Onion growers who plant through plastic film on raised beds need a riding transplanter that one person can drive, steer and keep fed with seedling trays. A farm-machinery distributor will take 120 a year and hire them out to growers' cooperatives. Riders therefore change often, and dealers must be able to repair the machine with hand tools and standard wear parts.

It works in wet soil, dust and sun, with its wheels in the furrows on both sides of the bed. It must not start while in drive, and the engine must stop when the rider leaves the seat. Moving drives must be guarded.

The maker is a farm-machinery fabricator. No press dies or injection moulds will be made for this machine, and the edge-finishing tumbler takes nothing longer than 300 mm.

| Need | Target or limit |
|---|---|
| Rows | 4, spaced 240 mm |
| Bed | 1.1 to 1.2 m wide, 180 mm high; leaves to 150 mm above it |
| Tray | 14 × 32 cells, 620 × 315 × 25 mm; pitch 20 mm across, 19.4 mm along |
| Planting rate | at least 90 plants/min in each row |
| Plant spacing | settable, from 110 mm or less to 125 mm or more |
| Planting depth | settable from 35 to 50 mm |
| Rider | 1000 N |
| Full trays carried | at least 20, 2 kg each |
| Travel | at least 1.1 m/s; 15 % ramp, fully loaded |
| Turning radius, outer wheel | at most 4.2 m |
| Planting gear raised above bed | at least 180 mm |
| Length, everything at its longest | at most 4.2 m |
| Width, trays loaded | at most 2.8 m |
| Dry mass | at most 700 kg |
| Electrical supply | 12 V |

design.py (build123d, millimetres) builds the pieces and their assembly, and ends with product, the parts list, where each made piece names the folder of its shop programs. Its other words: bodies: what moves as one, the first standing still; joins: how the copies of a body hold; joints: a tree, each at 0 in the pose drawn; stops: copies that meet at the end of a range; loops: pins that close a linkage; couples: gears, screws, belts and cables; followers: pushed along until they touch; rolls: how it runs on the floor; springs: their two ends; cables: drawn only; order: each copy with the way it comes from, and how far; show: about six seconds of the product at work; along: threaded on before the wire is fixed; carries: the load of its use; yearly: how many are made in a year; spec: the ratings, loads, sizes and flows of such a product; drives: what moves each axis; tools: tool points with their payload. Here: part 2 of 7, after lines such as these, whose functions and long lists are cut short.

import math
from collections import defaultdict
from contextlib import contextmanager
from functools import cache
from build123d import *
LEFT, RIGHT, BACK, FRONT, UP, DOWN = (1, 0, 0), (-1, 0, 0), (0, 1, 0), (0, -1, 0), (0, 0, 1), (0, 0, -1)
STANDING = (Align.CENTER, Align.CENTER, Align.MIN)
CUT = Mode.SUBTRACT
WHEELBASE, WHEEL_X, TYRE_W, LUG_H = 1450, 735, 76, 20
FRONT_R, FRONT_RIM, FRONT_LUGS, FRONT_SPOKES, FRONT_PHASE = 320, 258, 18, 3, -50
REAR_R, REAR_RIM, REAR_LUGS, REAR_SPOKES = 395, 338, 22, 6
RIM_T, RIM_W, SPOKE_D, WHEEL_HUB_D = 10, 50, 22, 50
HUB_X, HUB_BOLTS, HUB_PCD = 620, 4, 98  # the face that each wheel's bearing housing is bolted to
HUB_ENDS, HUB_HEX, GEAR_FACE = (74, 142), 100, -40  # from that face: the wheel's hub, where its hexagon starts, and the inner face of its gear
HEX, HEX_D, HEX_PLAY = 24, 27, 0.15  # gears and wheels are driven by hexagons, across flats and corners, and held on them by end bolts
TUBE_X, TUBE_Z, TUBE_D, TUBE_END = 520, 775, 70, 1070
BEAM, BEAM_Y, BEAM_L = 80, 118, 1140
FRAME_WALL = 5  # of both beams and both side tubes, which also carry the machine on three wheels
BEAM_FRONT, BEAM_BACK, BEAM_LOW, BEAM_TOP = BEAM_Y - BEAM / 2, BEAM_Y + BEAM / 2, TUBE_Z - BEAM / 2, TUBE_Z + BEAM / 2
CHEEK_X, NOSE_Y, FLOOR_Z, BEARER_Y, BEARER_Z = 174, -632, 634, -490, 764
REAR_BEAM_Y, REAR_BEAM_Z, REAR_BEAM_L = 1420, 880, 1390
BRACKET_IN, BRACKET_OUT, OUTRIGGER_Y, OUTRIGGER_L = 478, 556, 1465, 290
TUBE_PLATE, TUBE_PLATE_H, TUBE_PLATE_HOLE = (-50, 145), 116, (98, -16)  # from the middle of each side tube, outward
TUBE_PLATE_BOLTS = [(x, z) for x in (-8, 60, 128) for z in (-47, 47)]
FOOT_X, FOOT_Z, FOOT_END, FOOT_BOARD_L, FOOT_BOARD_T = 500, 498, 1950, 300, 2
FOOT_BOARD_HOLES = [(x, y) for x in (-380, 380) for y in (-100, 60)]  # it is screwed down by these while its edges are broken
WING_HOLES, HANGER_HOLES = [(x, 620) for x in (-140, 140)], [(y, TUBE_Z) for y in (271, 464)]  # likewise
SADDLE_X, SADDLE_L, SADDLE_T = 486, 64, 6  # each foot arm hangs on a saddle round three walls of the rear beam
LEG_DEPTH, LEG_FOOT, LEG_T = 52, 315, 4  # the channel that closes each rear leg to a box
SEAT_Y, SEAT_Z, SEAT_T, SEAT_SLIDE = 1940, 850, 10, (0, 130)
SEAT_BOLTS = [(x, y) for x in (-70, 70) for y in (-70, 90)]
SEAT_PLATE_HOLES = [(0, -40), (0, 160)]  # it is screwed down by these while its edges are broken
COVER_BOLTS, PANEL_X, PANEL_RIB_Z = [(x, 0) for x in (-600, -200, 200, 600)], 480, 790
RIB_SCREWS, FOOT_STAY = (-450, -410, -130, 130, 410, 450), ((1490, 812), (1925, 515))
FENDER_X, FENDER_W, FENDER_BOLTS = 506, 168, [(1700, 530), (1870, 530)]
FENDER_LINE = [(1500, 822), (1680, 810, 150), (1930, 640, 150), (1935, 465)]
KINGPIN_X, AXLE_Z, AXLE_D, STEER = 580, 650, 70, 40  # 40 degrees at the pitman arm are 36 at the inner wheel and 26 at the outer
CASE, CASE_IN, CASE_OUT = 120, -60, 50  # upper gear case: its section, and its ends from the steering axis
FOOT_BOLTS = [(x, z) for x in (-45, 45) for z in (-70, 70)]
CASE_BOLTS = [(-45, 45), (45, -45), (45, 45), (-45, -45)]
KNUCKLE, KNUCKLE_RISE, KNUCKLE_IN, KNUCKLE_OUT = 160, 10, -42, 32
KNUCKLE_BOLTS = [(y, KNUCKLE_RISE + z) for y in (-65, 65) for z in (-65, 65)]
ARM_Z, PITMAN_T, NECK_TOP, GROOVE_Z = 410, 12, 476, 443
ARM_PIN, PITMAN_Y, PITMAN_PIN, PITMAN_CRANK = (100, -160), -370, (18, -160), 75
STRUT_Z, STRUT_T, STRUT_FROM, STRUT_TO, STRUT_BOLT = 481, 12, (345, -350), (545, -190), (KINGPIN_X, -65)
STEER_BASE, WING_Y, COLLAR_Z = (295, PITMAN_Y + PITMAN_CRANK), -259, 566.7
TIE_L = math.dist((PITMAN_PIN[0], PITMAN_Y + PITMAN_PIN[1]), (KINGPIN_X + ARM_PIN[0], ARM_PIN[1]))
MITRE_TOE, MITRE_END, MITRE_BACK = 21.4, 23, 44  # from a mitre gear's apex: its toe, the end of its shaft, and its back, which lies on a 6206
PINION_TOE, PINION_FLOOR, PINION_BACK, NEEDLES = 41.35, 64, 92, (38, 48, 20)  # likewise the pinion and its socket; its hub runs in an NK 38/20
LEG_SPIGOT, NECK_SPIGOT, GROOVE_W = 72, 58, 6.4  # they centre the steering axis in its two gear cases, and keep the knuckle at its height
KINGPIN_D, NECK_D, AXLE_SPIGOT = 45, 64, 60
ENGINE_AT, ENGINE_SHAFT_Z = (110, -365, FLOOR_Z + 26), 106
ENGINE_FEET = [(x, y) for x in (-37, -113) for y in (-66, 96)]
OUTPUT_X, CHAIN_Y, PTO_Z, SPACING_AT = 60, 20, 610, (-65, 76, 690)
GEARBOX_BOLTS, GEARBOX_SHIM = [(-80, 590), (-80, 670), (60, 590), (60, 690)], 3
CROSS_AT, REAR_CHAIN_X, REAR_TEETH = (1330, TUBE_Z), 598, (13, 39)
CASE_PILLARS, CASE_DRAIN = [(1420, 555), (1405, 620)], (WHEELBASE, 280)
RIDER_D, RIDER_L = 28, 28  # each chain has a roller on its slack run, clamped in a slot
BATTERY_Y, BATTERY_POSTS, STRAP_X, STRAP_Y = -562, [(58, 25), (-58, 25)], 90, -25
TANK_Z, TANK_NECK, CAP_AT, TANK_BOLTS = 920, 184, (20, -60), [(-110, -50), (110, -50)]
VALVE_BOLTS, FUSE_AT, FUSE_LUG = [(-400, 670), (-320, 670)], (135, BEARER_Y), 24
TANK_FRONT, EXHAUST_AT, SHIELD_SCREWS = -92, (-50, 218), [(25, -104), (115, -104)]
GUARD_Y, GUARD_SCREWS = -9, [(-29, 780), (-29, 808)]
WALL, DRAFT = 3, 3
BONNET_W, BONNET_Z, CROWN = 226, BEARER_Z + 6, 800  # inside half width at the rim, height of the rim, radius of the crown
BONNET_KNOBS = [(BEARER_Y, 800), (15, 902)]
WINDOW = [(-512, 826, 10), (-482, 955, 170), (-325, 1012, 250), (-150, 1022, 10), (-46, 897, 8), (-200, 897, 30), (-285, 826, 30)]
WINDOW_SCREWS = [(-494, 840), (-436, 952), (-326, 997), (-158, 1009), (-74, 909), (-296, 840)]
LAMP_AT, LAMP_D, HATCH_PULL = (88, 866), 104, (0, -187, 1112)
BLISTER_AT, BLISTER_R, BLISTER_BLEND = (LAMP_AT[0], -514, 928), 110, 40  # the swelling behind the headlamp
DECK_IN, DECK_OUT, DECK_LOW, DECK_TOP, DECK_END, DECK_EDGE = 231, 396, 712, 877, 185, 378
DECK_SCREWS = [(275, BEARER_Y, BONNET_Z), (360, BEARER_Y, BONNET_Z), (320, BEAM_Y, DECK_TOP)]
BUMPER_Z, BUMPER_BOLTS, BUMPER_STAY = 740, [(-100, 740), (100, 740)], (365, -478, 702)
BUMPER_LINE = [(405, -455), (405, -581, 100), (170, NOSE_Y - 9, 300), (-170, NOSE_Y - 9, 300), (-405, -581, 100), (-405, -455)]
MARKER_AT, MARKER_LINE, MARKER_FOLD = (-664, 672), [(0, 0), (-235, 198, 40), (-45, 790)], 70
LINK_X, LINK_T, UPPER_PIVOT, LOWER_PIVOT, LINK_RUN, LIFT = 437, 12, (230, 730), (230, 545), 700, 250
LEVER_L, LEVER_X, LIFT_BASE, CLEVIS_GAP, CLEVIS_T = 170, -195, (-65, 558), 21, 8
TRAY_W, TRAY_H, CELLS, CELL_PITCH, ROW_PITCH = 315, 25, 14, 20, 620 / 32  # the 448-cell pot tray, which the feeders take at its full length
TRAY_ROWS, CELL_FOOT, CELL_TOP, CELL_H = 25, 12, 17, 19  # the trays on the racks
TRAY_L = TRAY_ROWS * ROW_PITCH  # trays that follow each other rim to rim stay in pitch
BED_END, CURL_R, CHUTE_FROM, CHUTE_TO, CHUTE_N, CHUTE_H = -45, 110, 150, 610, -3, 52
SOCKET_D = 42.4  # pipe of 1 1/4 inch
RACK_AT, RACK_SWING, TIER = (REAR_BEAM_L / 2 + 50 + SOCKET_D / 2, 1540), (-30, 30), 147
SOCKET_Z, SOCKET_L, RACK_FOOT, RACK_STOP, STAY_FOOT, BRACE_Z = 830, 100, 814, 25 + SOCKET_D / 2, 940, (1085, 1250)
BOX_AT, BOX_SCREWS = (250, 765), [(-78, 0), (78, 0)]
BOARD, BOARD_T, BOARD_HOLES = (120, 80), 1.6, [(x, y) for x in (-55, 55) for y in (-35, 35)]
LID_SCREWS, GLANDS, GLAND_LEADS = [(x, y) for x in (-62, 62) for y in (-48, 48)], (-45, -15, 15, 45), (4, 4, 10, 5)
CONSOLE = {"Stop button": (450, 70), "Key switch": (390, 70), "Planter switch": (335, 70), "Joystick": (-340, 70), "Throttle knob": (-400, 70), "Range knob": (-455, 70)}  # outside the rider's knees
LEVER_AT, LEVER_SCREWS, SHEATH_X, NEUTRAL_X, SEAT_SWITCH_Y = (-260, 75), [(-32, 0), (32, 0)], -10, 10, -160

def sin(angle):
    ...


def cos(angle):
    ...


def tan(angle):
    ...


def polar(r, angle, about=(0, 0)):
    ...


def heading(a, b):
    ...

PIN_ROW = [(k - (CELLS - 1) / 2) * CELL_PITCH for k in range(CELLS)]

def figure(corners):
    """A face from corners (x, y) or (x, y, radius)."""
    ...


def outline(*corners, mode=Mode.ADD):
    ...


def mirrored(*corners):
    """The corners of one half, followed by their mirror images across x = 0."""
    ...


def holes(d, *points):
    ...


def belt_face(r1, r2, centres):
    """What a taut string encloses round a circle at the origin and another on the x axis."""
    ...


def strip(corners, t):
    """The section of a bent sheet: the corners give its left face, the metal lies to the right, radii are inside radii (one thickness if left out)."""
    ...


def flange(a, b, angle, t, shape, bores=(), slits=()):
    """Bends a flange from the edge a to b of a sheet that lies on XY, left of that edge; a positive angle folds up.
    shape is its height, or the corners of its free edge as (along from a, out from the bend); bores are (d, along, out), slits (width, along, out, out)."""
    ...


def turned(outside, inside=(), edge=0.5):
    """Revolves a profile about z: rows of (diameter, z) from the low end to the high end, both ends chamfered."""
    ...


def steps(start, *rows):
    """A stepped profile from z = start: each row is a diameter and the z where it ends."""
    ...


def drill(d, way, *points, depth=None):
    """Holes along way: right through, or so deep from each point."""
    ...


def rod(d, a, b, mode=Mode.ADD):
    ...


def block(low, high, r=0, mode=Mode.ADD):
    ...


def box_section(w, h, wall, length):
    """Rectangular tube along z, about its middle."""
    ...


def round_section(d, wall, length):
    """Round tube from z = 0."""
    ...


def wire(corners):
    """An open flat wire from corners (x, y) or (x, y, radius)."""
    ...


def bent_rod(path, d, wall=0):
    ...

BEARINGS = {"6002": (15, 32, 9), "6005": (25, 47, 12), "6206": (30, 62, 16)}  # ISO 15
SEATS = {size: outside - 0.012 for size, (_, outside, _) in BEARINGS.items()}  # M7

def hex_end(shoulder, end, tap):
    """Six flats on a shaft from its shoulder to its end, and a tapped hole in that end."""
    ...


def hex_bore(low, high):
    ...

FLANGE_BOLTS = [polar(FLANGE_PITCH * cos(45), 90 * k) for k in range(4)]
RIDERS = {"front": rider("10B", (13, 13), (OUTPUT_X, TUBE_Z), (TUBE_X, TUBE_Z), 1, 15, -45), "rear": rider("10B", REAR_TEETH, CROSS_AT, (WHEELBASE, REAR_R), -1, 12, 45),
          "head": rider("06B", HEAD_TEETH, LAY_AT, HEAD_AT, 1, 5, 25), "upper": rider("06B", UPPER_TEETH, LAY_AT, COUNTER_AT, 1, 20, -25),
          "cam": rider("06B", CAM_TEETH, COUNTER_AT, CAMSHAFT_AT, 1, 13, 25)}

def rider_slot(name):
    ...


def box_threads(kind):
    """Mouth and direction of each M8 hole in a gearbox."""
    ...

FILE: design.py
@cache
def make_seat():
    with BuildPart() as seat:  # moulded pan seat, M8 inserts underneath
        with BuildSketch(Plane.YZ):
            outline((-190, 0, 15), (170, 0, 50), (225, 330, 22), (165, 340, 22), (110, 65, 60), (-190, 70, 30))
        extrude(amount=190, both=True)
        with BuildSketch(Plane.XZ):
            outline(*mirrored((185, -1), (185, 140, 200), (160, 322, 70)))
        extrude(amount=300, both=True, mode=Mode.INTERSECT)
        with BuildSketch(Plane.XY.offset(-5)):
            outline(*mirrored((184, -185, 80), (184, 260)))
        extrude(amount=400, mode=Mode.INTERSECT)
        add(Solid.make_cylinder(420, 330, Plane((0, -285, 130), z_dir=(0, sin(11), cos(11)))) & Solid.make_box(400, 400, 300, Plane((-200, 0, 85))), mode=CUT)  # hollow of the back
        with BuildSketch(Plane.YZ):  # pocket on the back, and its flap
            outline((175, 70), (194, 67, 6), (217, 205), (224, 204, 2), (241, 306, 10), (215, 310))
        extrude(amount=115, both=True)
        drill(8, UP, *SEAT_BOLTS, depth=20)
    return seat.part


@cache
def make_seat_switch():
    with BuildPart() as switch:  # under the pan; closed while the rider sits
        block((-16, -10, -18), (16, 10, 0), 2)
    return switch.part


@cache
def make_switch_nut():
    with BuildPart() as nut:
        turned(steps(0, (30, 7)), steps(0, (22, 7)))
    return nut.part


@cache
def make_panel_switch(kind):
    with BuildPart() as head:  # for a hole of 22, with its contact block behind a panel of 1.5
        turned(steps(-48, (22, 0), (29.5, 11)))
        if kind == "Stop button":
            turned([(20, 11), (20, 20), (40, 20), (40, 32), (28, 39)], edge=0)
        elif kind == "Planter switch":
            turned(steps(11, (26, 15)))
            block((-4, -13, 14), (4, 13, 26), 2)
        elif kind in ("Throttle knob", "Range knob"):
            turned(steps(11, (10, 24), (32, 38)), edge=2)
        elif kind == "Key switch":
            turned(steps(11, (20, 16)))
            block((-11, -1.5, 15), (11, 1.5, 42), 1)
        else:
            turned([(26, 11), (10, 35), (10, 60), (22, 68), (22, 84), (12, 90)], edge=0)
    return head.part


@cache
def make_speed_control():
    with BuildPart() as base:  # friction lever for a push-pull cable
        block((-42, -22, 0), (42, 22, 4))
        for s in (1, -1):
            block((10 * s - 4, -22, 3), (10 * s + 4, 22, 62))
            block((-7, 19 * s - 3, 55), (7, 19 * s + 3, 62))
        rod(14, (SHEATH_X, 0, -30), (SHEATH_X, 0, 0))  # it anchors the cable's sheath
        drill(10, LEFT, (0, 0, 40))
        drill(6.6, UP, *LEVER_SCREWS)
    return base.part


@cache
def make_neutral_switch():
    with BuildPart() as switch:  # closed while the speed lever sits in its middle detent
        block((-8, -10, -24), (8, 10, 0), 1)
    return switch.part


@cache
def make_speed_lever():
    with BuildPart() as lever:
        rod(40, (-5.98, 0, 40), (5.98, 0, 40))
        rod(9.95, (-14, 0, 40), (14, 0, 40))
        rod(10, (0, 0, 55), (0, 0, 220))
    return lever.part


@cache
def make_speed_grip():
    with BuildPart() as grip:
        turned([(22, 220), (36, 232), (40, 285), (26, 298)], edge=0)
    return grip.part


@cache
def make_control_box():
    with BuildPart() as box:  # sealed, with M3 bosses for the board and M4 for the lid
        block((-88, -12, 0), (88, 12, 4))
        with BuildSketch():
            RectangleRounded(140, 110, 6)
        extrude(amount=42)
        with BuildSketch(Plane.XY.offset(3)):
            Rectangle(134, 104)
            holes(12, *LID_SCREWS)
        extrude(amount=39, mode=CUT)
        for x, y in BOARD_HOLES:
            rod(7, (x, y, 3), (x, y, 12))
        drill(3, DOWN, *[(x, y, 12) for x, y in BOARD_HOLES], depth=8)
        drill(4, DOWN, *[(x, y, 42) for x, y in LID_SCREWS], depth=14)
        drill(5.5, UP, *BOX_SCREWS)
        for x, lead in zip(GLANDS, GLAND_LEADS):  # each gland closed on its lead
            rod(22, (x, -54, 24), (x, -74, 24))
            drill(lead, BACK, (x, -74, 24), depth=23)
    return box.part


@cache
def make_control_lid():
    with BuildPart() as lid:
        with BuildSketch():
            RectangleRounded(140, 110, 6)
            holes(4.5, *LID_SCREWS)
        extrude(amount=3)
    return lid.part


@cache
def make_control_board():
    with BuildPart() as board:
        with BuildSketch():
            Rectangle(*BOARD)
            holes(3.2, *BOARD_HOLES)
        extrude(amount=BOARD_T)
    return board.part


def cell_tray(rows):
    cell = [(-CELL_TOP / 2, CELL_H), (-CELL_FOOT / 2, 0), (CELL_FOOT / 2, 0), (CELL_TOP / 2, CELL_H)]
    with BuildPart() as tray:
        with BuildSketch(Plane.XZ):
            outline((0, TRAY_H), (0, CELL_H), *[(ROW_PITCH * (k + 0.5) + x, z) for k in range(rows) for x, z in cell], (ROW_PITCH * rows, CELL_H), (ROW_PITCH * rows, TRAY_H))
        extrude(amount=TRAY_W / 2, both=True)
    return tray.part


@cache
def make_tray():
    return cell_tray(TRAY_ROWS)


@cache
def make_seedlings(length, height):
    def blades(start, span, pitch, tall):
        count = round(span / pitch)
        step = span / count
        return [(start + span, 0), (start, 0), (start, 2), *(p for k in range(count) for p in ((start + step * (k + 0.4), tall), (start + step * (k + 0.6), tall), (start + step * (k + 1), 2 + (k < count - 1) * tall / 10)))]
    with BuildPart() as plants:
        with BuildSketch(Plane.XZ):
            outline(*blades(0, length, 26, height))
        extrude(amount=TRAY_W, both=True)
        with BuildSketch(Plane.YZ.offset(-1)):
            outline(*blades(-140, 280, 28, height + 4))
        extrude(amount=length + 2, mode=Mode.INTERSECT)
    return plants.part


@cache
def make_empty_trays():
    with BuildPart() as stack:  # five, nested
        for k in range(5):
            block((6, 6 - TRAY_W / 2, 10 * k), (TRAY_L - 6, TRAY_W / 2 - 6, 10 * k + 6))
            block((0, -TRAY_W / 2, 10 * k + 5), (TRAY_L, TRAY_W / 2, 10 * k + 10))
    return stack.part


def round_curl(r, angle, rise=0):
    """The (u, n) of a point of the tray's way back: round the curl from the end of the bed, then so far straight on."""
    return polar(rise, 180 + angle, polar(r, 90 + angle, (BED_END, -CURL_R)))


@cache
def make_fed_tray():
    rows, inner = TRAY_ROWS - 1, PIN_ROW[-2] + CELL_TOP / 2
    with BuildPart() as tray:  # what is left to plant, its next row of cells over the pusher pins
        add(Rot(0, 0, 90) * Pos(-ROW_PITCH / 2, 0) * cell_tray(rows))
        for x in (inner, -inner - TRAY_W):
            block((x, -ROW_PITCH, 0), (x + TRAY_W, rows * ROW_PITCH, CELL_H), mode=CUT)
        with Locations(*[(s * PIN_ROW[-1], ROW_PITCH * k) for s in (1, -1) for k in range(rows)]):
            Cone(CELL_FOOT / 2, CELL_TOP / 2, CELL_H, align=STANDING)
        drill(7, UP, *[(x, ROW_PITCH * k) for x in PIN_ROW for k in range(2)])  # open cell bottoms
    return tray.part


# ---------------------------------------------------------------- frame

@cache
def make_front_beam():
    with BuildPart() as beam:
        box_section(BEAM, BEAM, FRAME_WALL, BEAM_L)
        drill(28, LEFT, (0, 0, -TUBE_X), (0, 0, TUBE_X))
    return beam.part


@cache
def make_side_tube():
    with BuildPart() as tube:
        round_section(TUBE_D, FRAME_WALL, TUBE_END - 8 - BEAM_BACK)
    return tube.part


@cache
def make_leg_hanger():
    with BuildPart() as plate:
        with BuildSketch():
            outline((475, 860, 3), (475, 730, 20), (515, 565, 10), (645, 565, 10), (645, 735, 20), (620, 860, 3))
            holes(11, *[(KINGPIN_X + x, AXLE_Z + z) for x, z in FOOT_BOLTS])
            holes(28, (TUBE_X, TUBE_Z))
        extrude(amount=8)
    return plate.part


@cache
def make_bearing_boss():
    with BuildPart() as boss:  # seat for a 6005
        turned(steps(0, (60, 34)), steps(0, (40, 22), (SEATS["6005"], 34)))
    return boss.part


RIDER_FACE = CHAIN_Y + RIDER_L / 2


@cache
def make_rider_bracket():
    (x, z), _, travel = RIDERS["front"]
    with BuildPart() as bracket:  # on the front beam, behind the front chain
        with BuildSketch():
            outline((x - 22, z - 30), (x + 18, z - 30, 5), (x + 18, z + travel + 14, 5), (x - 22, z + travel + 14))
            add(rider_slot("front"), mode=CUT)
        extrude(amount=5)
        flange((x - 22, z + travel + 14), (x - 22, z - 30), -90, 5, [(0, BEAM_FRONT - RIDER_FACE - 10), (travel + 44, BEAM_FRONT - RIDER_FACE - 10)])
    return bracket.part


@cache
def make_chain_rider():
    with BuildPart() as roller:
        turned(steps(0.3, (RIDER_D, RIDER_L - 0.3)), steps(0.3, (12.2, RIDER_L - 0.3)))
    return roller.part


@cache
def make_cheek_plate():
    with BuildPart() as plate:
        with BuildSketch():
            outline((NOSE_Y, 625), (-560, 605, 40), (-200, 605, 40), (-110, 535, 20), (110, 535, 20), (BEAM_BACK, 620, 20), (BEAM_BACK, BEAM_LOW), (BEAM_FRONT, BEAM_LOW),
                    (55, 715, 10), (-65, 715, 15), (-65, TANK_Z - 4), (-115, TANK_Z - 4), (-150, 700, 25), (-445, 700, 20), (BEARER_Y + 20, BEARER_Z), (BEARER_Y - 20, BEARER_Z), (-535, 720, 15), (NOSE_Y, 720))
            holes(AXLE_D + 0.5, (0, AXLE_Z))
            holes(11, *GEARBOX_BOLTS)
            holes(9, *VALVE_BOLTS)
        extrude(amount=6)
    return plate.part


@cache
def make_engine_plate():
    with BuildPart() as plate:
        with BuildSketch():
            outline(*mirrored((CHEEK_X, NOSE_Y + 10), (CHEEK_X, -235)))
            with Locations(*[(ENGINE_AT[0] + x, ENGINE_AT[1] + y - 6) for x, y in ENGINE_FEET]):
                SlotCenterToCenter(24, 9, rotation=90, mode=CUT)  # the engine slides forward to tighten its belt
            holes(6, (-STRAP_X, BATTERY_Y + STRAP_Y), (STRAP_X, BATTERY_Y + STRAP_Y))
            holes(5, (0, PITMAN_Y - 25), (0, PITMAN_Y + 25))
            with Locations((-115, -380)):
                RectangleRounded(70, 200, 20, mode=CUT)  # cooling air and cables
        extrude(amount=6)
    return plate.part


@cache
def make_battery_stop():
    with BuildPart() as plate:
        with BuildSketch():
            outline(*mirrored((50, FLOOR_Z + 6), (50, FLOOR_Z + 31, 5)))
        extrude(amount=4)
    return plate.part


@cache
def make_nose_plate():
    with BuildPart() as plate:
        with BuildSketch():
            outline(*mirrored((125, 766, 5), (125, 706, 5), (190, 706, 5), (190, 640, 20), (70, 615, 20), (45, 540, 8)))
            holes(9, *BUMPER_BOLTS)
            holes(40, (-110, 675), (110, 675))
        extrude(amount=6)
    return plate.part


MARKER_STOPS = [polar(30, heading(*MARKER_LINE[:2]) + a, MARKER_AT) for a in (-21.6, MARKER_FOLD + 21.6)]


@cache
def make_marker_lug():
    with BuildPart() as plate:
        with BuildSketch():
            outline((NOSE_Y - 6, 560), (NOSE_Y - 6, 709), (MARKER_AT[0] - 34, 709, 12), (MARKER_AT[0] - 34, 620, 15))
            holes(10, MARKER_AT)
            holes(8, *MARKER_STOPS)
        extrude(amount=8)
    return plate.part


@cache
def make_deck_bearer():
    with BuildPart() as plate:
        with BuildSketch():
            outline(*mirrored((240, -18, 5), (240, -50, 8), (DECK_EDGE, -50, 30), (DECK_EDGE, 115, 8), (240, 115, 8), (240, 18, 10)))  # its ends lie under the front treads
            holes(6, *[(s * x, 0) for x, _, _ in DECK_SCREWS[:2] for s in (1, -1)])
            holes(5, (FUSE_AT[0] + FUSE_LUG, 0))
        extrude(amount=6)
    return plate.part


@cache
def make_deck_web():
    x, _, z = BUMPER_STAY
    with BuildPart() as plate:  # it makes one beam of the deck bearer and the bumper stay
        with BuildSketch():
            outline((CHEEK_X + 6, z), (x - 24, z), (x - 24, z + 14, 4), (DECK_EDGE, z + 30), (DECK_EDGE, BEARER_Z), (CHEEK_X + 6, BEARER_Z))
        extrude(amount=5)
    return plate.part


@cache
def make_bonnet_lug():
    with BuildPart() as plate:
        with BuildSketch():
            outline((-15, 0), (15, 0), (15, 45, 8), (-15, 45, 8))
            holes(6, (0, (BONNET_KNOBS[0][1] - BONNET_Z) / cos(DRAFT) - 0.3))
        extrude(amount=6)
    return plate.part


@cache
def make_deck_stool():
    with BuildPart() as stool:
        with BuildSketch(Plane.XZ):
            strip([(-40, 0), (-40, DECK_TOP - BEAM_TOP), (40, DECK_TOP - BEAM_TOP), (40, 0)], 4)
        extrude(amount=20, both=True)
        drill(6.6, UP, (0, 0))
    return stool.part


@cache
def make_deck_plate():
    with BuildPart() as plate:  # it carries a foot on the deck
        with BuildSketch():
            outline((240, -180, 10), (376, -180, 10), (376, BEAM_Y - 20, 10), (240, BEAM_Y - 20, 10))
        extrude(amount=3)
    return plate.part


def bonnet_side(z):
    """The x of the bonnet's inner face at that height."""
    return BONNET_W - (z - BONNET_Z) * tan(DRAFT)


SHELF_EAR = bonnet_side(TANK_Z - 8 + 8 * sin(DRAFT)) - 8 * cos(DRAFT)


@cache
def make_tank_shelf():
    y, z = BONNET_KNOBS[1]
    ear = [(6.6, 15, (TANK_Z - 8 - z) / cos(DRAFT) + 8 * tan(DRAFT))]
    with BuildPart() as shelf:
        with BuildSketch():
            outline(*mirrored((190, -120, 10), (190, y - 15, 5), (SHELF_EAR, y - 15), (SHELF_EAR, y + 15)))
            holes(6.6, *TANK_BOLTS)
            holes(5.5, *SHIELD_SCREWS)
        extrude(amount=4)
        for s in (1, -1):
            flange((s * SHELF_EAR, y - 15 * s), (s * SHELF_EAR, y + 15 * s), DRAFT - 90, 4, 24, ear)
    return shelf.part


@cache
def make_heat_shield():
    with BuildPart() as shield:  # between the silencer and the tank, and over it under the bonnet
        with BuildSketch(Plane.YZ.offset(8)):
            strip([(TANK_FRONT - 3, 0), (-117, 0, 2), (-117, 80, 2), (-262, 80)], 1)
        extrude(amount=124)
        drill(5.5, UP, *SHIELD_SCREWS)
    return shield.part


@cache
def make_steering_cheek():
    with BuildPart() as plate:
        with BuildSketch():
            outline((-520, FLOOR_Z), (-435, 500, 10), (-325, 500, 10), (WING_Y - 6, 545), (WING_Y - 6, FLOOR_Z))
            outline((-440, 605, 10), (-400, 540, 10), (-345, 540, 10), (-310, 605, 10), mode=CUT)
        extrude(amount=6)
    return plate.part


@cache
def make_steering_floor():
    with BuildPart() as plate:
        with BuildSketch():
            Rectangle(120, 96)
            holes(70.4, (0, 0))
        extrude(amount=6)
    return plate.part


SLEEVE_FOOT, SLEEVE_TOP = ARM_Z + PITMAN_T + 2, ARM_Z + 145


@cache
def make_steering_sleeve():
    length = SLEEVE_TOP - SLEEVE_FOOT
    with BuildPart() as sleeve:
        turned(steps(0, (70, length)), steps(0, (28, 22), (26, length - 22), (28, length)), edge=1)
    return sleeve.part


@cache
def make_wing_plate():
    with BuildPart() as plate:
        with BuildSketch():
            outline(*mirrored((105, 595, 10), (105, FLOOR_Z), (CHEEK_X, FLOOR_Z), (CHEEK_X, 605), (200, 605), (300, 560, 30), (400, 505, 10), (400, 470, 5), (270, 470, 20), (110, 525, 40)))
            holes(6.6, *WING_HOLES)
        extrude(amount=6)
    return plate.part


@cache
def make_anchor_plate():
    with BuildPart() as plate:
        with BuildSketch():
            outline((278, WING_Y - 6), (278, -315, 8), (335, -385, 10), (392, -335, 10), (392, WING_Y - 6))
            holes(12, STEER_BASE)
        extrude(amount=STRUT_T)
    return plate.part


@cache
def make_strut():
    with BuildPart() as strut:
        box_section(30, 40, 2, round(math.dist(STRUT_FROM, STRUT_TO)))
    return strut.part


@cache
def make_strut_plate():
    with BuildPart() as plate:
        with BuildSketch():
            outline((500, -215, 10), (522, -232, 10), (552, -185, 20), (602, -70, 15), (590, -45, 8), (556, -48, 8))
            holes(10, STRUT_BOLT)
        extrude(amount=STRUT_T)
    return plate.part


@cache
def make_deck_stay():
    with BuildPart() as plate:
        with BuildSketch():
            outline((WING_Y, 478), (WING_Y + 22, 490, 10), (-95, DECK_TOP - 3), (-130, DECK_TOP - 3), (WING_Y, 530))
        extrude(amount=6)
    return plate.part


@cache
def make_step():
    with BuildPart() as step:
        with BuildSketch():
            Rectangle(124, 214)
        extrude(amount=3)
        for a, b in (((62, -104), (62, 107)), ((-62, 107), (-62, -104)), ((-59, -107), (59, -107))):
            flange(a, b, -90, 3, 24)
    return step.part


@cache
def make_step_web():
    with BuildPart() as plate:
        with BuildSketch():
            outline((-45, 850, 5), (-45, 765, 10), (BEAM_FRONT - 8, 745), (BEAM_FRONT - 8, 850))
            holes(6.6, *GUARD_SCREWS)
        extrude(amount=4)
    return plate.part


@cache
def make_chain_guard():
    edge, low, high = 571, 724, 822
    with BuildPart() as guard:  # in front of the sprocket under the left step
        with BuildSketch():
            outline((DECK_OUT + 6, low, 8), (edge, low), (edge, high), (DECK_OUT + 6, high, 8))
        extrude(amount=2)
        flange((edge, low), (edge, high), 90, 2, 28, [(6.6, z - low, GUARD_Y - 4 - y) for y, z in GUARD_SCREWS])
    return guard.part


@cache
def make_side_hanger():
    with BuildPart() as plate:
        with BuildSketch():
            outline((245, 785, 4), (245, 665, 20), (275, 600, 15), (385, 602, 30), (540, 655, 60), (720, 660, 8), (720, 688, 8), (488, 697, 15), (488, 785, 4), (440, 785, 4),
                    (440, 728, 15), (345, 650, 15), (298, 650, 12), (298, 785, 4))
            holes(6.6, *HANGER_HOLES)  # plug welds to the side tube fill them
        extrude(amount=5)
    return plate.part


@cache
def make_cable_hanger():
    with BuildPart() as plate:
        with BuildSketch():
            RectangleRounded(36, 85, 5)
            holes(20, (0, -24))
        extrude(amount=4)
    return plate.part


@cache
def make_link_bracket():
    with BuildPart() as plate:
        with BuildSketch():
            outline((BEAM_FRONT + 10, BEAM_LOW), (195, 515, 25), (262, 515, 25), (262, 765, 25), (BEAM_BACK, BEAM_TOP - 10), (BEAM_BACK, BEAM_LOW))
            holes(18, UPPER_PIVOT, LOWER_PIVOT)
            outline((175, 685, 10), (215, 595, 8), (235, 595, 8), (235, 685, 10), mode=CUT)
        extrude(amount=10)
    return plate.part


@cache
def make_lift_boss():
    with BuildPart() as boss:
        turned(steps(0, (46, 3), (38, 15)), steps(0, (12, 15)))
    return boss.part


@cache
def make_lift_rib():
    outer = CLEVIS_GAP + CLEVIS_T - LEVER_X + 4
    with BuildPart() as rib:  # under the cheek, the boss and the lug, against the lift cylinder's thrust
        with BuildSketch():
            outline((CHEEK_X, -102), (outer, -102, 4), (outer, -42, 10), (CHEEK_X + 12, 80, 5), (CHEEK_X, 80))
        extrude(amount=8)
    return rib.part


@cache
def make_lift_lug():
    y, z = LIFT_BASE
    with BuildPart() as lug:  # with the boss it is a clevis for the cylinder's eye
        with BuildSketch():
            outline((y - 35, z - 23), (y + 18, z - 23), (y + 18, z + 20, 16), (y - 20, z + 20, 16))
            holes(16.2, LIFT_BASE)
        extrude(amount=CLEVIS_T)
    return lug.part


@cache
def make_tube_plate():
    with BuildPart() as plate:
        with BuildSketch():
            with Locations((sum(TUBE_PLATE) / 2, 0)):
                RectangleRounded(TUBE_PLATE[1] - TUBE_PLATE[0], TUBE_PLATE_H, 8)
            holes(28, (0, 0))
            holes(26, TUBE_PLATE_HOLE)
            holes(9, *TUBE_PLATE_BOLTS)
        extrude(amount=8)
    return plate.part


REAR_BEAM_FRONT, REAR_BEAM_BACK, REAR_BEAM_LOW, REAR_BEAM_TOP = REAR_BEAM_Y - BEAM / 2, REAR_BEAM_Y + BEAM / 2, REAR_BEAM_Z - BEAM / 2, REAR_BEAM_Z + BEAM / 2
BRACKET_TOP = [(REAR_BEAM_FRONT, REAR_BEAM_LOW), (REAR_BEAM_FRONT, 900), (1310, 900, 60), (1215, 822, 80), (TUBE_END + 8, 822), (TUBE_END + 8, 722)]


@cache
def make_outer_bracket():
    with BuildPart() as plate:
        with BuildSketch():
            outline(*BRACKET_TOP, (1240, 705, 40), (1400, 705, 30), (REAR_BEAM_BACK - 15, REAR_BEAM_LOW))
            holes(38, CROSS_AT)
            holes(9, *[(CROSS_AT[0] + y, CROSS_AT[1] + z) for (_, y, z), _ in box_threads("Rear gearbox")])
            holes(11, *[(CROSS_AT[0] + y, CROSS_AT[1] + z) for y, z in FLANGE_BOLTS])
        extrude(amount=6)
    return plate.part


@cache
def make_inner_bracket():
    with BuildPart() as plate:
        with BuildSketch():
            outline(*BRACKET_TOP, (1190, 722, 30), (1270, REAR_BEAM_LOW - 2, 30))
        extrude(amount=6)
    return plate.part


@cache
def make_rear_beam():
    with BuildPart() as beam:
        box_section(BEAM, BEAM, FRAME_WALL, REAR_BEAM_L)
        drill(9, FRONT, *[(0, BEAM / 2, x) for x, _ in COVER_BOLTS], depth=FRAME_WALL)
    return beam.part


REAR_CENTRES = math.dist(CROSS_AT, (WHEELBASE, REAR_R))
HUB_BOLT_POINTS = [polar(HUB_PCD / 2, 45 + 360 * k / HUB_BOLTS) for k in range(HUB_BOLTS)]
CHAIN_CASE = Pos(WHEELBASE, REAR_R) * Rot(0, 0, heading((WHEELBASE, REAR_R), CROSS_AT))  # from the wheel toward the cross shaft


CASE_LINE = [(290, 116), (-118, 134, 114), (-118, -134, 114), (290, -116)]
CAP_LINE = [(291, -116), (REAR_CENTRES + 62, -48, 40), (REAR_CENTRES + 62, 48, 40), (291, 116)]


@cache
def make_leg_plate():
    with BuildPart() as plate:
        with BuildSketch():
            add(CHAIN_CASE * figure([(REAR_CENTRES + 68, 52, 44), (290, 122, 40), (-125, 138, 122), (-125, -138, 122), (290, -122, 40), (REAR_CENTRES + 68, -52, 44)]))
            outline((1345, 780), (1500, 600), (REAR_BEAM_BACK + 5, REAR_BEAM_LOW), (1345, REAR_BEAM_LOW))
            holes(72.3, (WHEELBASE, REAR_R))
            holes(8, *[(WHEELBASE + y, REAR_R + z) for y, z in HUB_BOLT_POINTS])
            holes(28, CROSS_AT)
            holes(6, *CASE_PILLARS)
            add(rider_slot("rear"), mode=CUT)
        extrude(amount=8)
    return plate.part

def leg_channel(s):
    """It stands on the leg plate and under both walls of the rear beam; the hub's cartridge goes in through its hole."""
    top, depth = REAR_BEAM_LOW, LEG_DEPTH - 2 * LEG_T
    corners = [Vector(s * y, z) for y, z in ((WHEELBASE - 82, LEG_FOOT), (WHEELBASE + 86, LEG_FOOT), (REAR_BEAM_BACK - 11, top), (REAR_BEAM_FRONT + 11, top))][::s]
    with BuildPart() as channel:
        with BuildSketch():
            outline(*[(c.X, c.Y) for c in corners])
            holes(124, (s * WHEELBASE, REAR_R))
        extrude(amount=LEG_T)
        for a, b in ((corners[1], corners[2]), (corners[3], corners[0])):
            relief = (b - a).normalized() * 1.5
            flange(a + relief, b - relief, -90, LEG_T, depth)
    return channel.part


@cache
def make_left_leg_channel():
    return leg_channel(1)


@cache
def make_right_leg_channel():
    return leg_channel(-1)


@cache
def make_case_wrap():
    with BuildPart() as wrap:
        with BuildSketch():
            strip(CASE_LINE, 1.5)
        extrude(amount=46)
    return wrap.part


@cache
def make_case_cap():
    with BuildPart() as cap:  # it closes the chain case round the small sprocket, behind the outer bracket
        with BuildSketch():
            strip(CAP_LINE, 3)
        extrude(amount=44)
    return cap.part


@cache
def make_case_cover():
    with BuildPart() as plate:
        with BuildSketch():
            add(CHAIN_CASE * figure([(290, 122, 4), (-124, 141, 120), (-124, -141, 120), (290, -122, 4)]))
            outline((1252, 625), (1256, 702, 4), (1402, 702), (1426, 772, 2), (1474, 712), (1474, 700))  # up to the edge of the outer bracket
            holes(6.6, *CASE_PILLARS)
            holes(12, CASE_DRAIN)
        extrude(amount=1.5)
    return plate.part


@cache
def make_case_pillar():
    with BuildPart() as pillar:
        round_section(12, 2, 46)
    return pillar.part


@cache
def make_outrigger():
    with BuildPart() as tube:
        box_section(50, 50, 3, OUTRIGGER_L)
        drill(8, FRONT, (0, 25, RACK_AT[1] - OUTRIGGER_Y), depth=3)
    return tube.part


@cache
def make_rack_socket():
    with BuildPart() as socket:
        round_section(SOCKET_D, 5, SOCKET_L)
        drill(9, RIGHT, (SOCKET_D / 2, 0, SOCKET_L / 2), depth=10)
    return socket.part


SADDLE_TOP = REAR_BEAM_TOP - 10


@cache
def make_beam_saddle():
    front, rear = REAR_BEAM_FRONT - 0.3, REAR_BEAM_BACK + 0.3
    with BuildPart() as saddle:
        with BuildSketch():
            strip([(front, SADDLE_TOP), (front, REAR_BEAM_LOW), (rear, REAR_BEAM_LOW), (rear, SADDLE_TOP)], SADDLE_T)
        extrude(amount=SADDLE_L)
    return saddle.part


@cache
def make_foot_arm():
    rear, low = REAR_BEAM_BACK + 0.3 + SADDLE_T, REAR_BEAM_LOW - SADDLE_T
    with BuildPart() as plate:  # its head is welded under the saddle and up its back
        with BuildSketch():
            outline((REAR_BEAM_FRONT + 10, low), (1590, 440, 50), (FOOT_END + 5, 440, 5), (FOOT_END + 5, 505, 5), (1890, 548, 15), (1640, 548, 40), (rear + 36, low - 10, 100),
                    (rear + 14, SADDLE_TOP - 5, 5), (rear, SADDLE_TOP - 5), (rear, low, 2 * SADDLE_T))
            add(Pos(FOOT_STAY[0]) * Rot(0, 0, heading(*FOOT_STAY)) * belt_face(10, 10, math.dist(*FOOT_STAY)))  # a stay from its head to its tail
            holes(6, *FENDER_BOLTS)
        extrude(amount=6)
    return plate.part


@cache
def make_foot_rail():
    with BuildPart() as tube:
        box_section(50, 50, 2.5, 2 * FOOT_X)
    return tube.part


@cache
def make_foot_board():
    with BuildPart() as board:
        with BuildSketch():
            Rectangle(2 * FOOT_X, FOOT_BOARD_L)
            holes(6.6, *FOOT_BOARD_HOLES)  # the mats cover them
        extrude(amount=FOOT_BOARD_T)
        flange((-FOOT_X, -FOOT_BOARD_L / 2), (FOOT_X, -FOOT_BOARD_L / 2), 50, FOOT_BOARD_T, 40)
    return board.part


MAT = [(165 * x, 120 * y, 20) for x, y in ((-1, -1), (1, -1), (1, 1), (-1, 1))]
MAT_HOLE, MAT_HOLES = 20, [(x, y) for x in range(-125, 126, 50) for y in range(-75, 76, 50)]


@cache
def make_foot_mat():
    with BuildPart() as mat:
        with BuildSketch():
            outline(*MAT)
            holes(MAT_HOLE, *MAT_HOLES)
        extrude(amount=4)
    return mat.part


FOOT_STEP_PATH, FOOT_STEP_TUBE = Plane.XZ * wire([(-120, 0), (-120, -85, 40), (120, -85, 40), (120, 0)]), {"d": 20, "wall": 2}


@cache
def make_foot_step():
    with BuildPart() as hoop:
        bent_rod(FOOT_STEP_PATH, **FOOT_STEP_TUBE)
    return hoop.part


@cache
def make_seat_post():
    with BuildPart() as tube:
        box_section(50, 50, 3, SEAT_Z - SEAT_T - (FOOT_Z - 70))
    return tube.part


@cache
def make_seat_plate():
    front, rear = SEAT_SLIDE
    with BuildPart() as plate:
        with BuildSketch():
            outline(*mirrored((95, SEAT_BOLTS[0][1] + front - 16, 15), (95, SEAT_BOLTS[1][1] + rear + 16, 15)))
            with Locations(*[(x, y + (front + rear) / 2) for x, y in SEAT_BOLTS]):
                SlotCenterToCenter(rear - front, 9, rotation=90, mode=CUT)  # the seat is set to the rider's legs: 535 to 665 from its back to the console
            holes(6.6, *SEAT_PLATE_HOLES)
        extrude(amount=SEAT_T)
    return plate.part


@cache
def make_post_cheek():
    with BuildPart() as plate:  # it braces the foot of the seat post against the rail
        with BuildSketch():
            outline((FOOT_END, FOOT_Z - 60), (FOOT_END + 60, FOOT_Z - 60, 10), (FOOT_END + 60, FOOT_Z + 80, 20), (FOOT_END, FOOT_Z + 80, 20))
        extrude(amount=5)
    return plate.part


@cache
def make_rear_panel():
    with BuildPart() as panel:  # it hangs from the rear beam, its foot folded forward
        with BuildSketch():
            outline(*mirrored((PANEL_X, 665), (PANEL_X, 870, 4)))
            holes(5.5, *[(BOX_AT[0] + x, BOX_AT[1] + y) for x, y in BOX_SCREWS], *[(x, PANEL_RIB_Z) for x in RIB_SCREWS])
        extrude(amount=2)
        flange((-PANEL_X, 665), (PANEL_X, 665), 90, 2, 20)
    return panel.part


@cache
def make_panel_rib():
    with BuildPart() as bar:
        with BuildSketch():
            Rectangle(2 * PANEL_X, 25)
            holes(5.5, *[(x, 0) for x in RIB_SCREWS])
        extrude(amount=4)
    return bar.part


@cache
def make_beam_cover():
    with BuildPart() as cover:
        with BuildSketch():
            outline(*mirrored((465, -150), (480, -120, 10), (660, -110, 20), (660, 110)))
            holes(6.6, *COVER_BOLTS, *[(LEVER_AT[0] + x, LEVER_AT[1] + y) for x, y in LEVER_SCREWS])
            holes(22.3, *CONSOLE.values())
            with Locations(LEVER_AT):
                RectangleRounded(42, 26, 3, mode=CUT)  # for the speed cable and the neutral switch
        extrude(amount=1.5)
        flange((-465, -150), (465, -150), -75, 1.5, 70)
        flange((660, 110), (-660, 110), -75, 1.5, [(15, 80, 8), (1305, 80, 8)])
    return cover.part


@cache
def make_fender_skin():
    with BuildPart() as skin:
        with BuildSketch():
            strip(FENDER_LINE, 1.5)
        extrude(amount=FENDER_W - 3)
    return skin.part


@cache
def make_fender_side():
    with BuildPart() as plate:
        with BuildSketch():
            outline(FENDER_LINE[0], *[(y, z, r + 1.5) for y, z, r in FENDER_LINE[1:-1]], FENDER_LINE[-1], (1640, 465, 60), (1500, 700, 60))
            holes(6.6, *FENDER_BOLTS)
        extrude(amount=1.5)
    return plate.part


BUMPER_PATH, BUMPER_T, BUMPER_H = wire(BUMPER_LINE), 6, 60


@cache
def make_bumper():
    with BuildPart() as bar:
        with BuildSketch(Plane(BUMPER_PATH @ 0, x_dir=LEFT, z_dir=BUMPER_PATH % 0)):
            Rectangle(BUMPER_T, BUMPER_H)
        sweep(path=BUMPER_PATH)
        drill(9, BACK, *[(x, 0, 0) for x, _ in BUMPER_BOLTS])
    return bar.part


@cache
def make_bumper_tab():
    x, y, _ = BUMPER_STAY
    with BuildPart() as tab:
        with BuildSketch():
            outline((x - 18, y - 17, 6), (BUMPER_LINE[0][0] + BUMPER_T / 2, y - 17), (BUMPER_LINE[0][0] + BUMPER_T / 2, y + 17), (x - 18, y + 17, 6))
            holes(8, (x, y))
        extrude(amount=8)
    return tab.part


@cache
def make_bumper_stay():
    x, y, _ = BUMPER_STAY
    with BuildPart() as stay:  # from the cheek to an end of the bumper
        with BuildSketch():
            outline((CHEEK_X + 6, y - 28), (x + 18, y - 17, 6), (x + 18, y + 17, 6), (CHEEK_X + 6, y + 28))
            holes(9, (x, y))
        extrude(amount=6)
    return stay.part


@cache
def make_battery_strap():
    with BuildPart() as strap:
        with BuildSketch(Plane.XZ):
            strip([(-102, 1.5), (-76.6, 1.5), (-76.6, 131.5), (76.6, 131.5), (76.6, 1.5), (102, 1.5)], 1.5)
        extrude(amount=12.5, both=True)
        drill(6.6, UP, (-STRAP_X, 0), (STRAP_X, 0))
    return strap.part


MARKER_PATH, MARKER_TUBE = wire([polar(12.5, heading(*MARKER_LINE[:2])), *MARKER_LINE[1:]]), {"d": 14, "wall": 1.5}


@cache
def make_marker_rod():
    with BuildPart() as tube:
        bent_rod(MARKER_PATH, **MARKER_TUBE)
    return tube.part


@cache
def make_marker_eye():
    with BuildPart() as eye:
        with BuildSketch():
            Rectangle(25, 25)
            holes(10.3, (0, 0))
        extrude(amount=20)
    return eye.part


# ---------------------------------------------------------------- bonnet and deck

@cache
def bonnet_form(grow):
    """The bonnet's tool, or with grow = WALL its outside."""
    with BuildLine() as line:
        nose = Line((NOSE_Y - 10, 690), (NOSE_Y + 1, 878))
        brow = JernArc(nose @ 1, nose % 1, 205, -74)
        JernArc(brow @ 1, brow % 1, 1650, -21)
    path = Plane.YZ * Wire(line.edges())
    with BuildPart() as form:
        with BuildSketch(Plane(path @ 0, x_dir=LEFT, z_dir=path % 0)):
            with Locations((0, CROWN + WALL)):
                Circle(CROWN + grow)
            Rectangle(540, 300, mode=Mode.INTERSECT)
        sweep(path=path)
        with BuildSketch(Plane.YZ):
            outline((-545, 680), (200, 680), (200, 980), (-425, 980), (-545, 880))
        extrude(amount=265, both=True)
        for s in (1, -1):
            split(bisect_by=Plane((s * BONNET_W, 0, BONNET_Z), z_dir=(s * cos(DRAFT), 0, sin(DRAFT))).offset(grow), keep=Keep.BOTTOM)
        split(bisect_by=Plane((0, 68, 877), z_dir=(0, cos(14), sin(14))).offset(grow), keep=Keep.BOTTOM)
        split(bisect_by=Plane.XY.offset(BONNET_Z - 20 - grow), keep=Keep.TOP)
        flats = form.faces().filter_by(GeomType.PLANE)
        back = flats.sort_by(Axis.Y)[-1]
        fillet([e for f in flats if abs(f.normal_at().X) > 0.9 for e in f.edges() if e.center().Z > BONNET_Z and e not in back.edges()], 34 + grow)
        back = form.faces().filter_by(GeomType.PLANE).sort_by(Axis.Y)[-1]
        fillet([e for e in back.edges() if e.center().Z > BONNET_Z], 12 + grow)
        with Locations(BLISTER_AT):
            Sphere(BLISTER_R + grow, rotation=(0, 90, 0))
        fillet(form.faces().filter_by(GeomType.SPHERE).sort_by(SortBy.AREA)[-1].edges(), BLISTER_BLEND - grow)
    return form.part


# Openings that a side cutter leaves, as the path of its axis and their lower and upper edge: behind each pane, and round the tail behind the decks
CUTTER_D, CUTTER_X, REAR_HEM = 125, BONNET_W + 44, 868
SIDE_OPENINGS = [([(s * CUTTER_X, y) for y in ends], low, high) for s in (1, -1) for ends, low, high in (((-425, -335), 852, 915), ((-380, -190), 915, 972))]
TAIL_OPENING = ([(CUTTER_X, -130), (CUTTER_X, 124), (-CUTTER_X, 124), (-CUTTER_X, -130)], BONNET_Z, REAR_HEM)
VENTS = [(x, round(-605 + x * x / 1400)) for x in range(-125, -20, 26)]
VENT, LAMP_HOLE, CAP_HOLE = (12, 16), 50, 70


def bonnet_bore(s, y, z, grow=WALL):
    """Mouth and outward direction of a hole in the bonnet's side."""
    out = Vector(s * cos(DRAFT), 0, sin(DRAFT))
    return Vector(s * bonnet_side(z), y, z) + out * grow, out


@cache
def make_bonnet():
    with BuildPart() as shell:
        add(bonnet_form(WALL))
        add(bonnet_form(0), mode=CUT)
        split(bisect_by=Plane.XY.offset(BONNET_Z + 0.5), keep=Keep.TOP)
        for path, low, high in (*SIDE_OPENINGS, TAIL_OPENING):
            with BuildSketch(Plane.XY.offset(low)):
                for a, b in zip(path, path[1:]):
                    SlotCenterPoint(((a[0] + b[0]) / 2, (a[1] + b[1]) / 2), b, CUTTER_D)
            extrude(amount=high - low, mode=CUT)
        with BuildSketch(Plane.XY.offset(900)):
            with Locations(*VENTS):
                SlotOverall(VENT[1], VENT[0], rotation=90)
        extrude(amount=200, mode=CUT)
        drill(LAMP_HOLE, BACK, (LAMP_AT[0], NOSE_Y - 20, LAMP_AT[1]), depth=60)
        drill(CAP_HOLE, UP, CAP_AT)
        for s in (1, -1):
            for d, points in ((5.5, WINDOW_SCREWS), (6.6, BONNET_KNOBS)):
                for y, z in points:
                    mouth, out = bonnet_bore(s, y, z, WALL + 1)
                    drill(d, -out, mouth, depth=WALL + 2)
    return shell.part


HATCH_EDGES = [((0, 0, 1000), DOWN), ((110, 0, 0), LEFT), ((-110, 0, 0), RIGHT), ((0, -400, 0), FRONT), ((0, -115, 0), BACK)]


@cache
def make_bonnet_hatch():
    with BuildPart() as hatch:
        add(bonnet_form(WALL + 2))
        add(bonnet_form(WALL), mode=CUT)
        for origin, way in HATCH_EDGES:
            split(bisect_by=Plane(origin, z_dir=way), keep=Keep.BOTTOM)
    return hatch.part


@cache
def make_hatch_pull():
    with BuildPart() as pull:  # a soft finger pull that is stuck on
        with BuildSketch(Plane.XY.offset(HATCH_PULL[2] - 25)):
            with Locations(HATCH_PULL[:2]):
                RectangleRounded(100, 40, 10)
        extrude(amount=25)
        with BuildSketch(Plane.XY.offset(HATCH_PULL[2] - 3)):
            with Locations(HATCH_PULL[:2]):
                RectangleRounded(80, 20, 6)
        extrude(amount=3, mode=CUT)
        add(bonnet_form(WALL + 2), mode=CUT)
    return pull.part


@cache
def make_window():
    lean = lambda y, z, *r: (y, (z - BONNET_Z) / cos(DRAFT), *r)
    with BuildPart() as pane:
        with BuildSketch():
            outline(*(lean(*c) for c in WINDOW))
            holes(5.5, *(lean(*c) for c in WINDOW_SCREWS))
        extrude(amount=2)
    return pane.part


SURROUND_Y = NOSE_Y - 18


@cache
def make_lamp_surround():
    x, z = LAMP_AT
    front, skin = Plane.XZ.offset(-SURROUND_Y), 3.5
    with BuildPart() as surround:
        with BuildSketch(front) as plan:
            outline((-105, BONNET_Z + 2, 6), (x + 92, BONNET_Z + 2, 6), (x + 92, z + 88, 80), (x - 72, z + 88, 80), (x - 72, 858, 10), (-105, 858, 10))
        extrude(amount=-70)
        chamfer(surround.faces().sort_by(Axis.Y)[0].edges(), 2)
        with BuildSketch(front.offset(-skin)):
            add(plan.sketch_local)
            offset(amount=-skin)
            holes(LAMP_D + 2 * skin, LAMP_AT)
        extrude(amount=-70, mode=CUT)
        add(Solid.make_cone(LAMP_D / 2 + 13, LAMP_D / 2 + skin, 6.2, Plane((x, SURROUND_Y + 0.5, z), z_dir=BACK)))
        add(bonnet_form(WALL), mode=CUT)
        add(Solid.make_cone(LAMP_D / 2 + 9, LAMP_D / 2 + 0.5, 5, Plane((x, SURROUND_Y, z), z_dir=BACK)), mode=CUT)
        rod(LAMP_D - 10, (x, SURROUND_Y, z), (x, SURROUND_Y + 80, z), CUT)
        rod(LAMP_D, (x, SURROUND_Y + 5 + skin, z), (x, SURROUND_Y + 80, z), CUT)
        with BuildSketch(front):
            with Locations(*[(-45 + 54 * k, 787) for k in range(4)]):
                RectangleRounded(42, 18, 5)  # air slots
        extrude(amount=-1.2, mode=CUT)
    return surround.part


DECK_LINE = [(-700, BONNET_Z), (-325, BONNET_Z), (-200, DECK_TOP), (260, DECK_TOP)]
DECK_NOTCH = [(-330, 680), (-167, 746, 15), (-167, BEAM_TOP + 7, 15), (230, BEAM_TOP + 7), (230, 680)]


@cache
def deck_form(grow):
    """The tool of the left deck, or with grow = WALL its outside."""
    slope = heading(DECK_LINE[1], DECK_LINE[2])
    shift = grow * tan(slope / 2)
    with BuildPart() as form:
        with BuildSketch(Plane.YZ.offset(190)):
            outline((-700, 680 - grow), (260, 680 - grow), (260, DECK_TOP + grow), (-200 - shift, DECK_TOP + grow, 40 + grow), (-325 - shift, BONNET_Z + grow, 60 - grow), (-700, BONNET_Z + grow))
        extrude(amount=260)
        for origin, way in (((DECK_OUT, 0, DECK_LOW), 0), ((170, NOSE_Y + 2, DECK_LOW), -75.6)):
            split(bisect_by=Plane(origin, z_dir=(cos(way) * cos(DRAFT), sin(way) * cos(DRAFT), sin(DRAFT))).offset(grow), keep=Keep.BOTTOM)
        fillet(min(form.edges(), key=lambda e: (e.center() - Vector(DECK_OUT, -572, 730)).length), 92 + grow)
        skirt = [f for f in form.faces() if abs(f.normal_at().Z - sin(DRAFT)) < 0.03]
        fillet([e for f in skirt for e in f.edges() if e.center().Z > 760 and abs(e.tangent_at(0.5).Z) < 0.9], 8 + grow)
        rows = [(y, BONNET_Z) for y in (-540, -455, -415, -375)] + [polar(k, slope, DECK_LINE[1]) for k in (45, 85, 125)] + [(y, DECK_TOP) for y in (-155, -115, -75, -35, 5, 45, 85, 150)]
        for y, z in rows:  # tread ribs
            for x in (256, 322)[:1 if y < -500 else 2]:
                add(Pos(x, y, z - 2) * tread(6 + grow))
    return form.part


@cache
def tread(r):
    with BuildPart() as rib:
        with BuildSketch():
            with Locations((19, 0)):
                SlotCenterToCenter(38, 2 * r)
            split(bisect_by=Plane.XZ)
        revolve(axis=Axis.X)
    return rib.part.rotate(Axis.X, -90)


@cache
def make_left_deck():
    with BuildPart() as deck:
        add(deck_form(WALL))
        add(deck_form(0), mode=CUT)
        block((DECK_IN, -700, DECK_LOW), (500, DECK_END, 1000), mode=Mode.INTERSECT)
        with BuildSketch(Plane.YZ.offset(370)):
            outline(*DECK_NOTCH)
        extrude(amount=50, mode=CUT)
        drill(6.6, UP, *DECK_SCREWS)
    return deck.part


@cache
def make_right_deck():
    with BuildPart() as deck:
        add(make_left_deck().mirror(Plane.YZ))
    return deck.part


# ---------------------------------------------------------------- front axle and wheels

AXLE_END = KINGPIN_X + CASE_IN - 12


@cache
def make_axle_tube():
    with BuildPart() as tube:
        round_section(AXLE_D, 3, AXLE_END - CHEEK_X + 4)
    return tube.part


@cache
def make_case_end():
    with BuildPart() as plate:
        with BuildSketch():
            RectangleRounded(CASE, CASE, 10)
            holes(AXLE_SPIGOT, (0, 0))
            holes(6, *CASE_BOLTS)
        extrude(amount=12)
    return plate.part


@cache
def make_axle_boss():
    seat = BEARINGS["6206"][2]
    with BuildPart() as boss:  # it holds a 6206 right behind the half shaft's mitre gear
        turned(steps(-8, (AXLE_SPIGOT - 0.1, 0), (75, seat)), steps(-8, (52, 0), (SEATS["6206"], seat)))
    return boss.part


@cache
def make_gear_case():
    length = CASE_OUT - CASE_IN
    with BuildPart() as case:
        box_section(CASE, CASE, 5, length)
        drill(LEG_SPIGOT, BACK, (0, -CASE / 2, -CASE_IN - length / 2), depth=5)
    return case.part


@cache
def make_case_lid():
    with BuildPart() as plate:  # bedded on liquid gasket, as is the knuckle's
        with BuildSketch():
            outline((-60, 65, 10), (-60, -110, 20), (0, -110, 20), (60, -60, 20), (60, 65, 10))
            holes(6.6, *CASE_BOLTS)
        extrude(amount=4)
    return plate.part


@cache
def make_case_foot():
    with BuildPart() as plate:
        with BuildSketch():
            RectangleRounded(120, 166, 8)
            holes(10, *FOOT_BOLTS)
        extrude(amount=10)
    return plate.part


LEG_TOP, LEG_END, LEG_BORE = AXLE_Z - CASE / 2, ARM_Z + 5, 32


@cache
def make_drop_leg():
    pin, top = KINGPIN_D - 0.04, AXLE_Z - MITRE_BACK
    with BuildPart() as leg:  # its lower end is the kingpin; a 6206 sits in its top, right under the mitre gear
        turned([*steps(LEG_END, (pin, GROOVE_Z - GROOVE_W / 2), (KINGPIN_D - 6, GROOVE_Z + GROOVE_W / 2), (pin, NECK_TOP + 2), (56, 505)), *steps(565, (75, LEG_TOP), (LEG_SPIGOT - 0.1, top))],
               steps(LEG_END, (LEG_BORE, LEG_TOP - 2), (52, LEG_TOP), (SEATS["6206"], top)))
    return leg.part


@cache
def make_leg_lug():
    with BuildPart() as plate:
        with BuildSketch():
            add(Rot(0, 0, -90) * belt_face(38, 20, -STRUT_BOLT[1]))
            holes(56.3, (0, 0))
            holes(11, (0, STRUT_BOLT[1]))
        extrude(amount=8)
    return plate.part


HALF_HEXES = [(167, 135), (KINGPIN_X - MITRE_BACK, KINGPIN_X - MITRE_END)]  # shoulder and end of each hexagon
KING_HEXES = [(FRONT_R + PINION_BACK + 1, FRONT_R + PINION_FLOOR), (AXLE_Z - MITRE_BACK, AXLE_Z - MITRE_END)]
WHEEL_HEXES = [(-7.5, GEAR_FACE + 2), (HUB_HEX - 1, HUB_ENDS[1] - 2)]


def drive_shaft(hexes):
    """Ground bar of 30: at 500 N m on the wheel the gears bend it with 96 MPa."""
    (low_shoulder, low), (high_shoulder, high) = hexes
    with BuildPart() as shaft:
        turned(steps(low, (HEX_D, low_shoulder), (30, high_shoulder), (HEX_D, high)), edge=1)
        for shoulder, end in hexes:
            hex_end(shoulder, end, 8)
    return shaft.part


@cache
def make_half_shaft():
    return drive_shaft(HALF_HEXES)


@cache
def make_king_shaft():
    return drive_shaft(KING_HEXES)


@cache
def make_knuckle_case():
    length, middle = KNUCKLE_OUT - KNUCKLE_IN, (KNUCKLE_OUT + KNUCKLE_IN) / 2
    with BuildPart() as case:  # it is packed with grease through its lid
        box_section(KNUCKLE, KNUCKLE, 5, length)
        drill(NECK_SPIGOT, FRONT, (0, KNUCKLE / 2, -middle), depth=5)
    return case.part


@cache
def make_hub_plate():
    with BuildPart() as plate:
        with BuildSketch():
            with Locations((0, KNUCKLE_RISE)):
                RectangleRounded(KNUCKLE, KNUCKLE, 10)
            holes(72.3, (0, 0))
            holes(8, *HUB_BOLT_POINTS)
            holes(6, *KNUCKLE_BOLTS)
        extrude(amount=8)
    return plate.part


@cache
def make_knuckle_lid():
    with BuildPart() as plate:
        with BuildSketch():
            with Locations((0, KNUCKLE_RISE)):
                RectangleRounded(KNUCKLE, KNUCKLE, 10)
            holes(6.6, *KNUCKLE_BOLTS)
        extrude(amount=4)
    return plate.part


NEEDLE_Z, NEEDLE_SEAT = FRONT_R + PINION_FLOOR, NEEDLES[1] - 0.012


@cache
def make_knuckle_neck():
    with BuildPart() as neck:  # it reaches down to the pinion's teeth, and carries their load
        turned(steps(NEEDLE_Z - 2, (NECK_SPIGOT - 0.1, ARM_Z), (NECK_D, NECK_TOP)), steps(NEEDLE_Z - 2, (NEEDLES[1] - 2, NEEDLE_Z), (NEEDLE_SEAT, ARM_Z + 4), (KINGPIN_D + 5, NECK_TOP)))
        drill(6, LEFT, (-NECK_D / 2, 0, GROOVE_Z), depth=10)
    return neck.part


@cache
def make_steering_arm():
    with BuildPart() as plate:
        with BuildSketch():
            outline((-35, -40, 5), (-35, -78, 5), (ARM_PIN[0] + 4, ARM_PIN[1] - 26, 14), (ARM_PIN[0] + 26, ARM_PIN[1] - 2, 14), (36, -40, 5))
            holes(12.2, ARM_PIN)
        extrude(amount=8)
    return plate.part


@cache
def make_pitman_arm():
    x, y = PITMAN_PIN
    with BuildPart() as plate:
        with BuildSketch():
            outline(*mirrored((36, PITMAN_CRANK + 22, 22), (56, 0, 40), (30, -90, 40), (x + 26, y + 5, 16), (x + 12, y - 22, 12)))
            holes(25.2, (0, 0))
            holes(12.2, (x, y), (-x, y))
        extrude(amount=PITMAN_T)
    return plate.part


MAGNET_Z = FLOOR_Z - 29  # on the end of the shaft, 2 under the angle sensor


@cache
def make_pitman_shaft():
    with BuildPart() as shaft:
        turned(steps(ARM_Z - 6, (25, MAGNET_Z)), edge=1)
        drill(8, LEFT, (0, 0, COLLAR_Z))
    return shaft.part


@cache
def make_pitman_boss():
    height = STRUT_Z - 20 - ARM_Z - PITMAN_T
    with BuildPart() as boss:
        turned(steps(0, (35, height)), steps(0, (12, height)))
    return boss.part


@cache
def make_pitman_collar():
    with BuildPart() as collar:
        turned(steps(-9.5, (40, 9.5)), steps(-9.5, (25.03, 9.5)))
        drill(8, LEFT, (0, 0, 0))
    return collar.part


@cache
def make_tie_rod():
    length = round(TIE_L - 72)
    with BuildPart() as bar:
        Cylinder(9, length)
        for s in (1, -1):
            drill(12, (0, 0, -s), (0, 0, s * length / 2), depth=24)
    return bar.part


@cache
def make_hub_housing():
    with BuildPart() as housing:  # two 6206 and a seal
        turned(steps(-8, (72, 0), (120, 8), (76, 72)), steps(-8, (SEATS["6206"], 8), (55, 42), (SEATS["6206"], 72)))
        drill(9, UP, *HUB_BOLT_POINTS)
    return housing.part


@cache
def make_wheel_shaft():
    (low_shoulder, low), (high_shoulder, high) = WHEEL_HEXES
    with BuildPart() as shaft:
        turned([*steps(low, (HEX_D, low_shoulder), (30, 8), (35, 42), (30, 58)), *steps(62, (29.97, high_shoulder), (HEX_D, high))], edge=1)
        for shoulder, end in WHEEL_HEXES:
            hex_end(shoulder, end, 12)
    return shaft.part


WHEEL_W = WHEEL_X - HUB_X  # the wheel's middle, along its shaft


@cache
def make_wheel_hub():
    low, high = HUB_ENDS
    with BuildPart() as hub:  # the round seat centres it, and the hexagon drives it
        turned(steps(low, (WHEEL_HUB_D, high)), steps(low, (30.05, HUB_HEX), (HEX + 0.25, high)), edge=1)
        hex_bore(HUB_HEX, high)
    return hub.part


def rim(r):
    with BuildPart() as hoop:
        turned(steps(-RIM_W / 2, (2 * r, RIM_W / 2)), steps(-RIM_W / 2, (2 * (r - RIM_T), RIM_W / 2)), edge=0)
    return hoop.part


def spoke_length(r):
    return round(r - RIM_T - WHEEL_HUB_D / 2 - 0.3, 1)


def spoke(r):
    with BuildPart() as tube:
        round_section(SPOKE_D, 3, spoke_length(r))
    return tube.part


def tyre(r, seat, lugs):
    """A solid tyre, its lugs staggered on the two halves."""
    body, half = r - LUG_H, TYRE_W / 2
    with BuildPart() as rubber:
        turned([(2 * seat + 10, 10 - half), (2 * body - 14, 6 - half), (2 * body, 14 - half), (2 * body, half - 14), (2 * body - 14, half - 6), (2 * seat + 10, half - 10)],
               [(2 * seat + 0.1, -RIM_W / 2), (2 * seat + 0.1, RIM_W / 2)], edge=0)
        for s in (1, -1):
            with BuildSketch():
                with PolarLocations(0, lugs, start_angle=-90 + (s < 0) * 180 / lugs):
                    outline((body - 22, -22), (r - 0.2, -13), (r - 0.2, 13), (body - 22, 22))
            extrude(amount=s * half, taper=2)
    return rubber.part


@cache
def make_front_rim():
    return rim(FRONT_RIM)


@cache
def make_rear_rim():
    return rim(REAR_RIM)
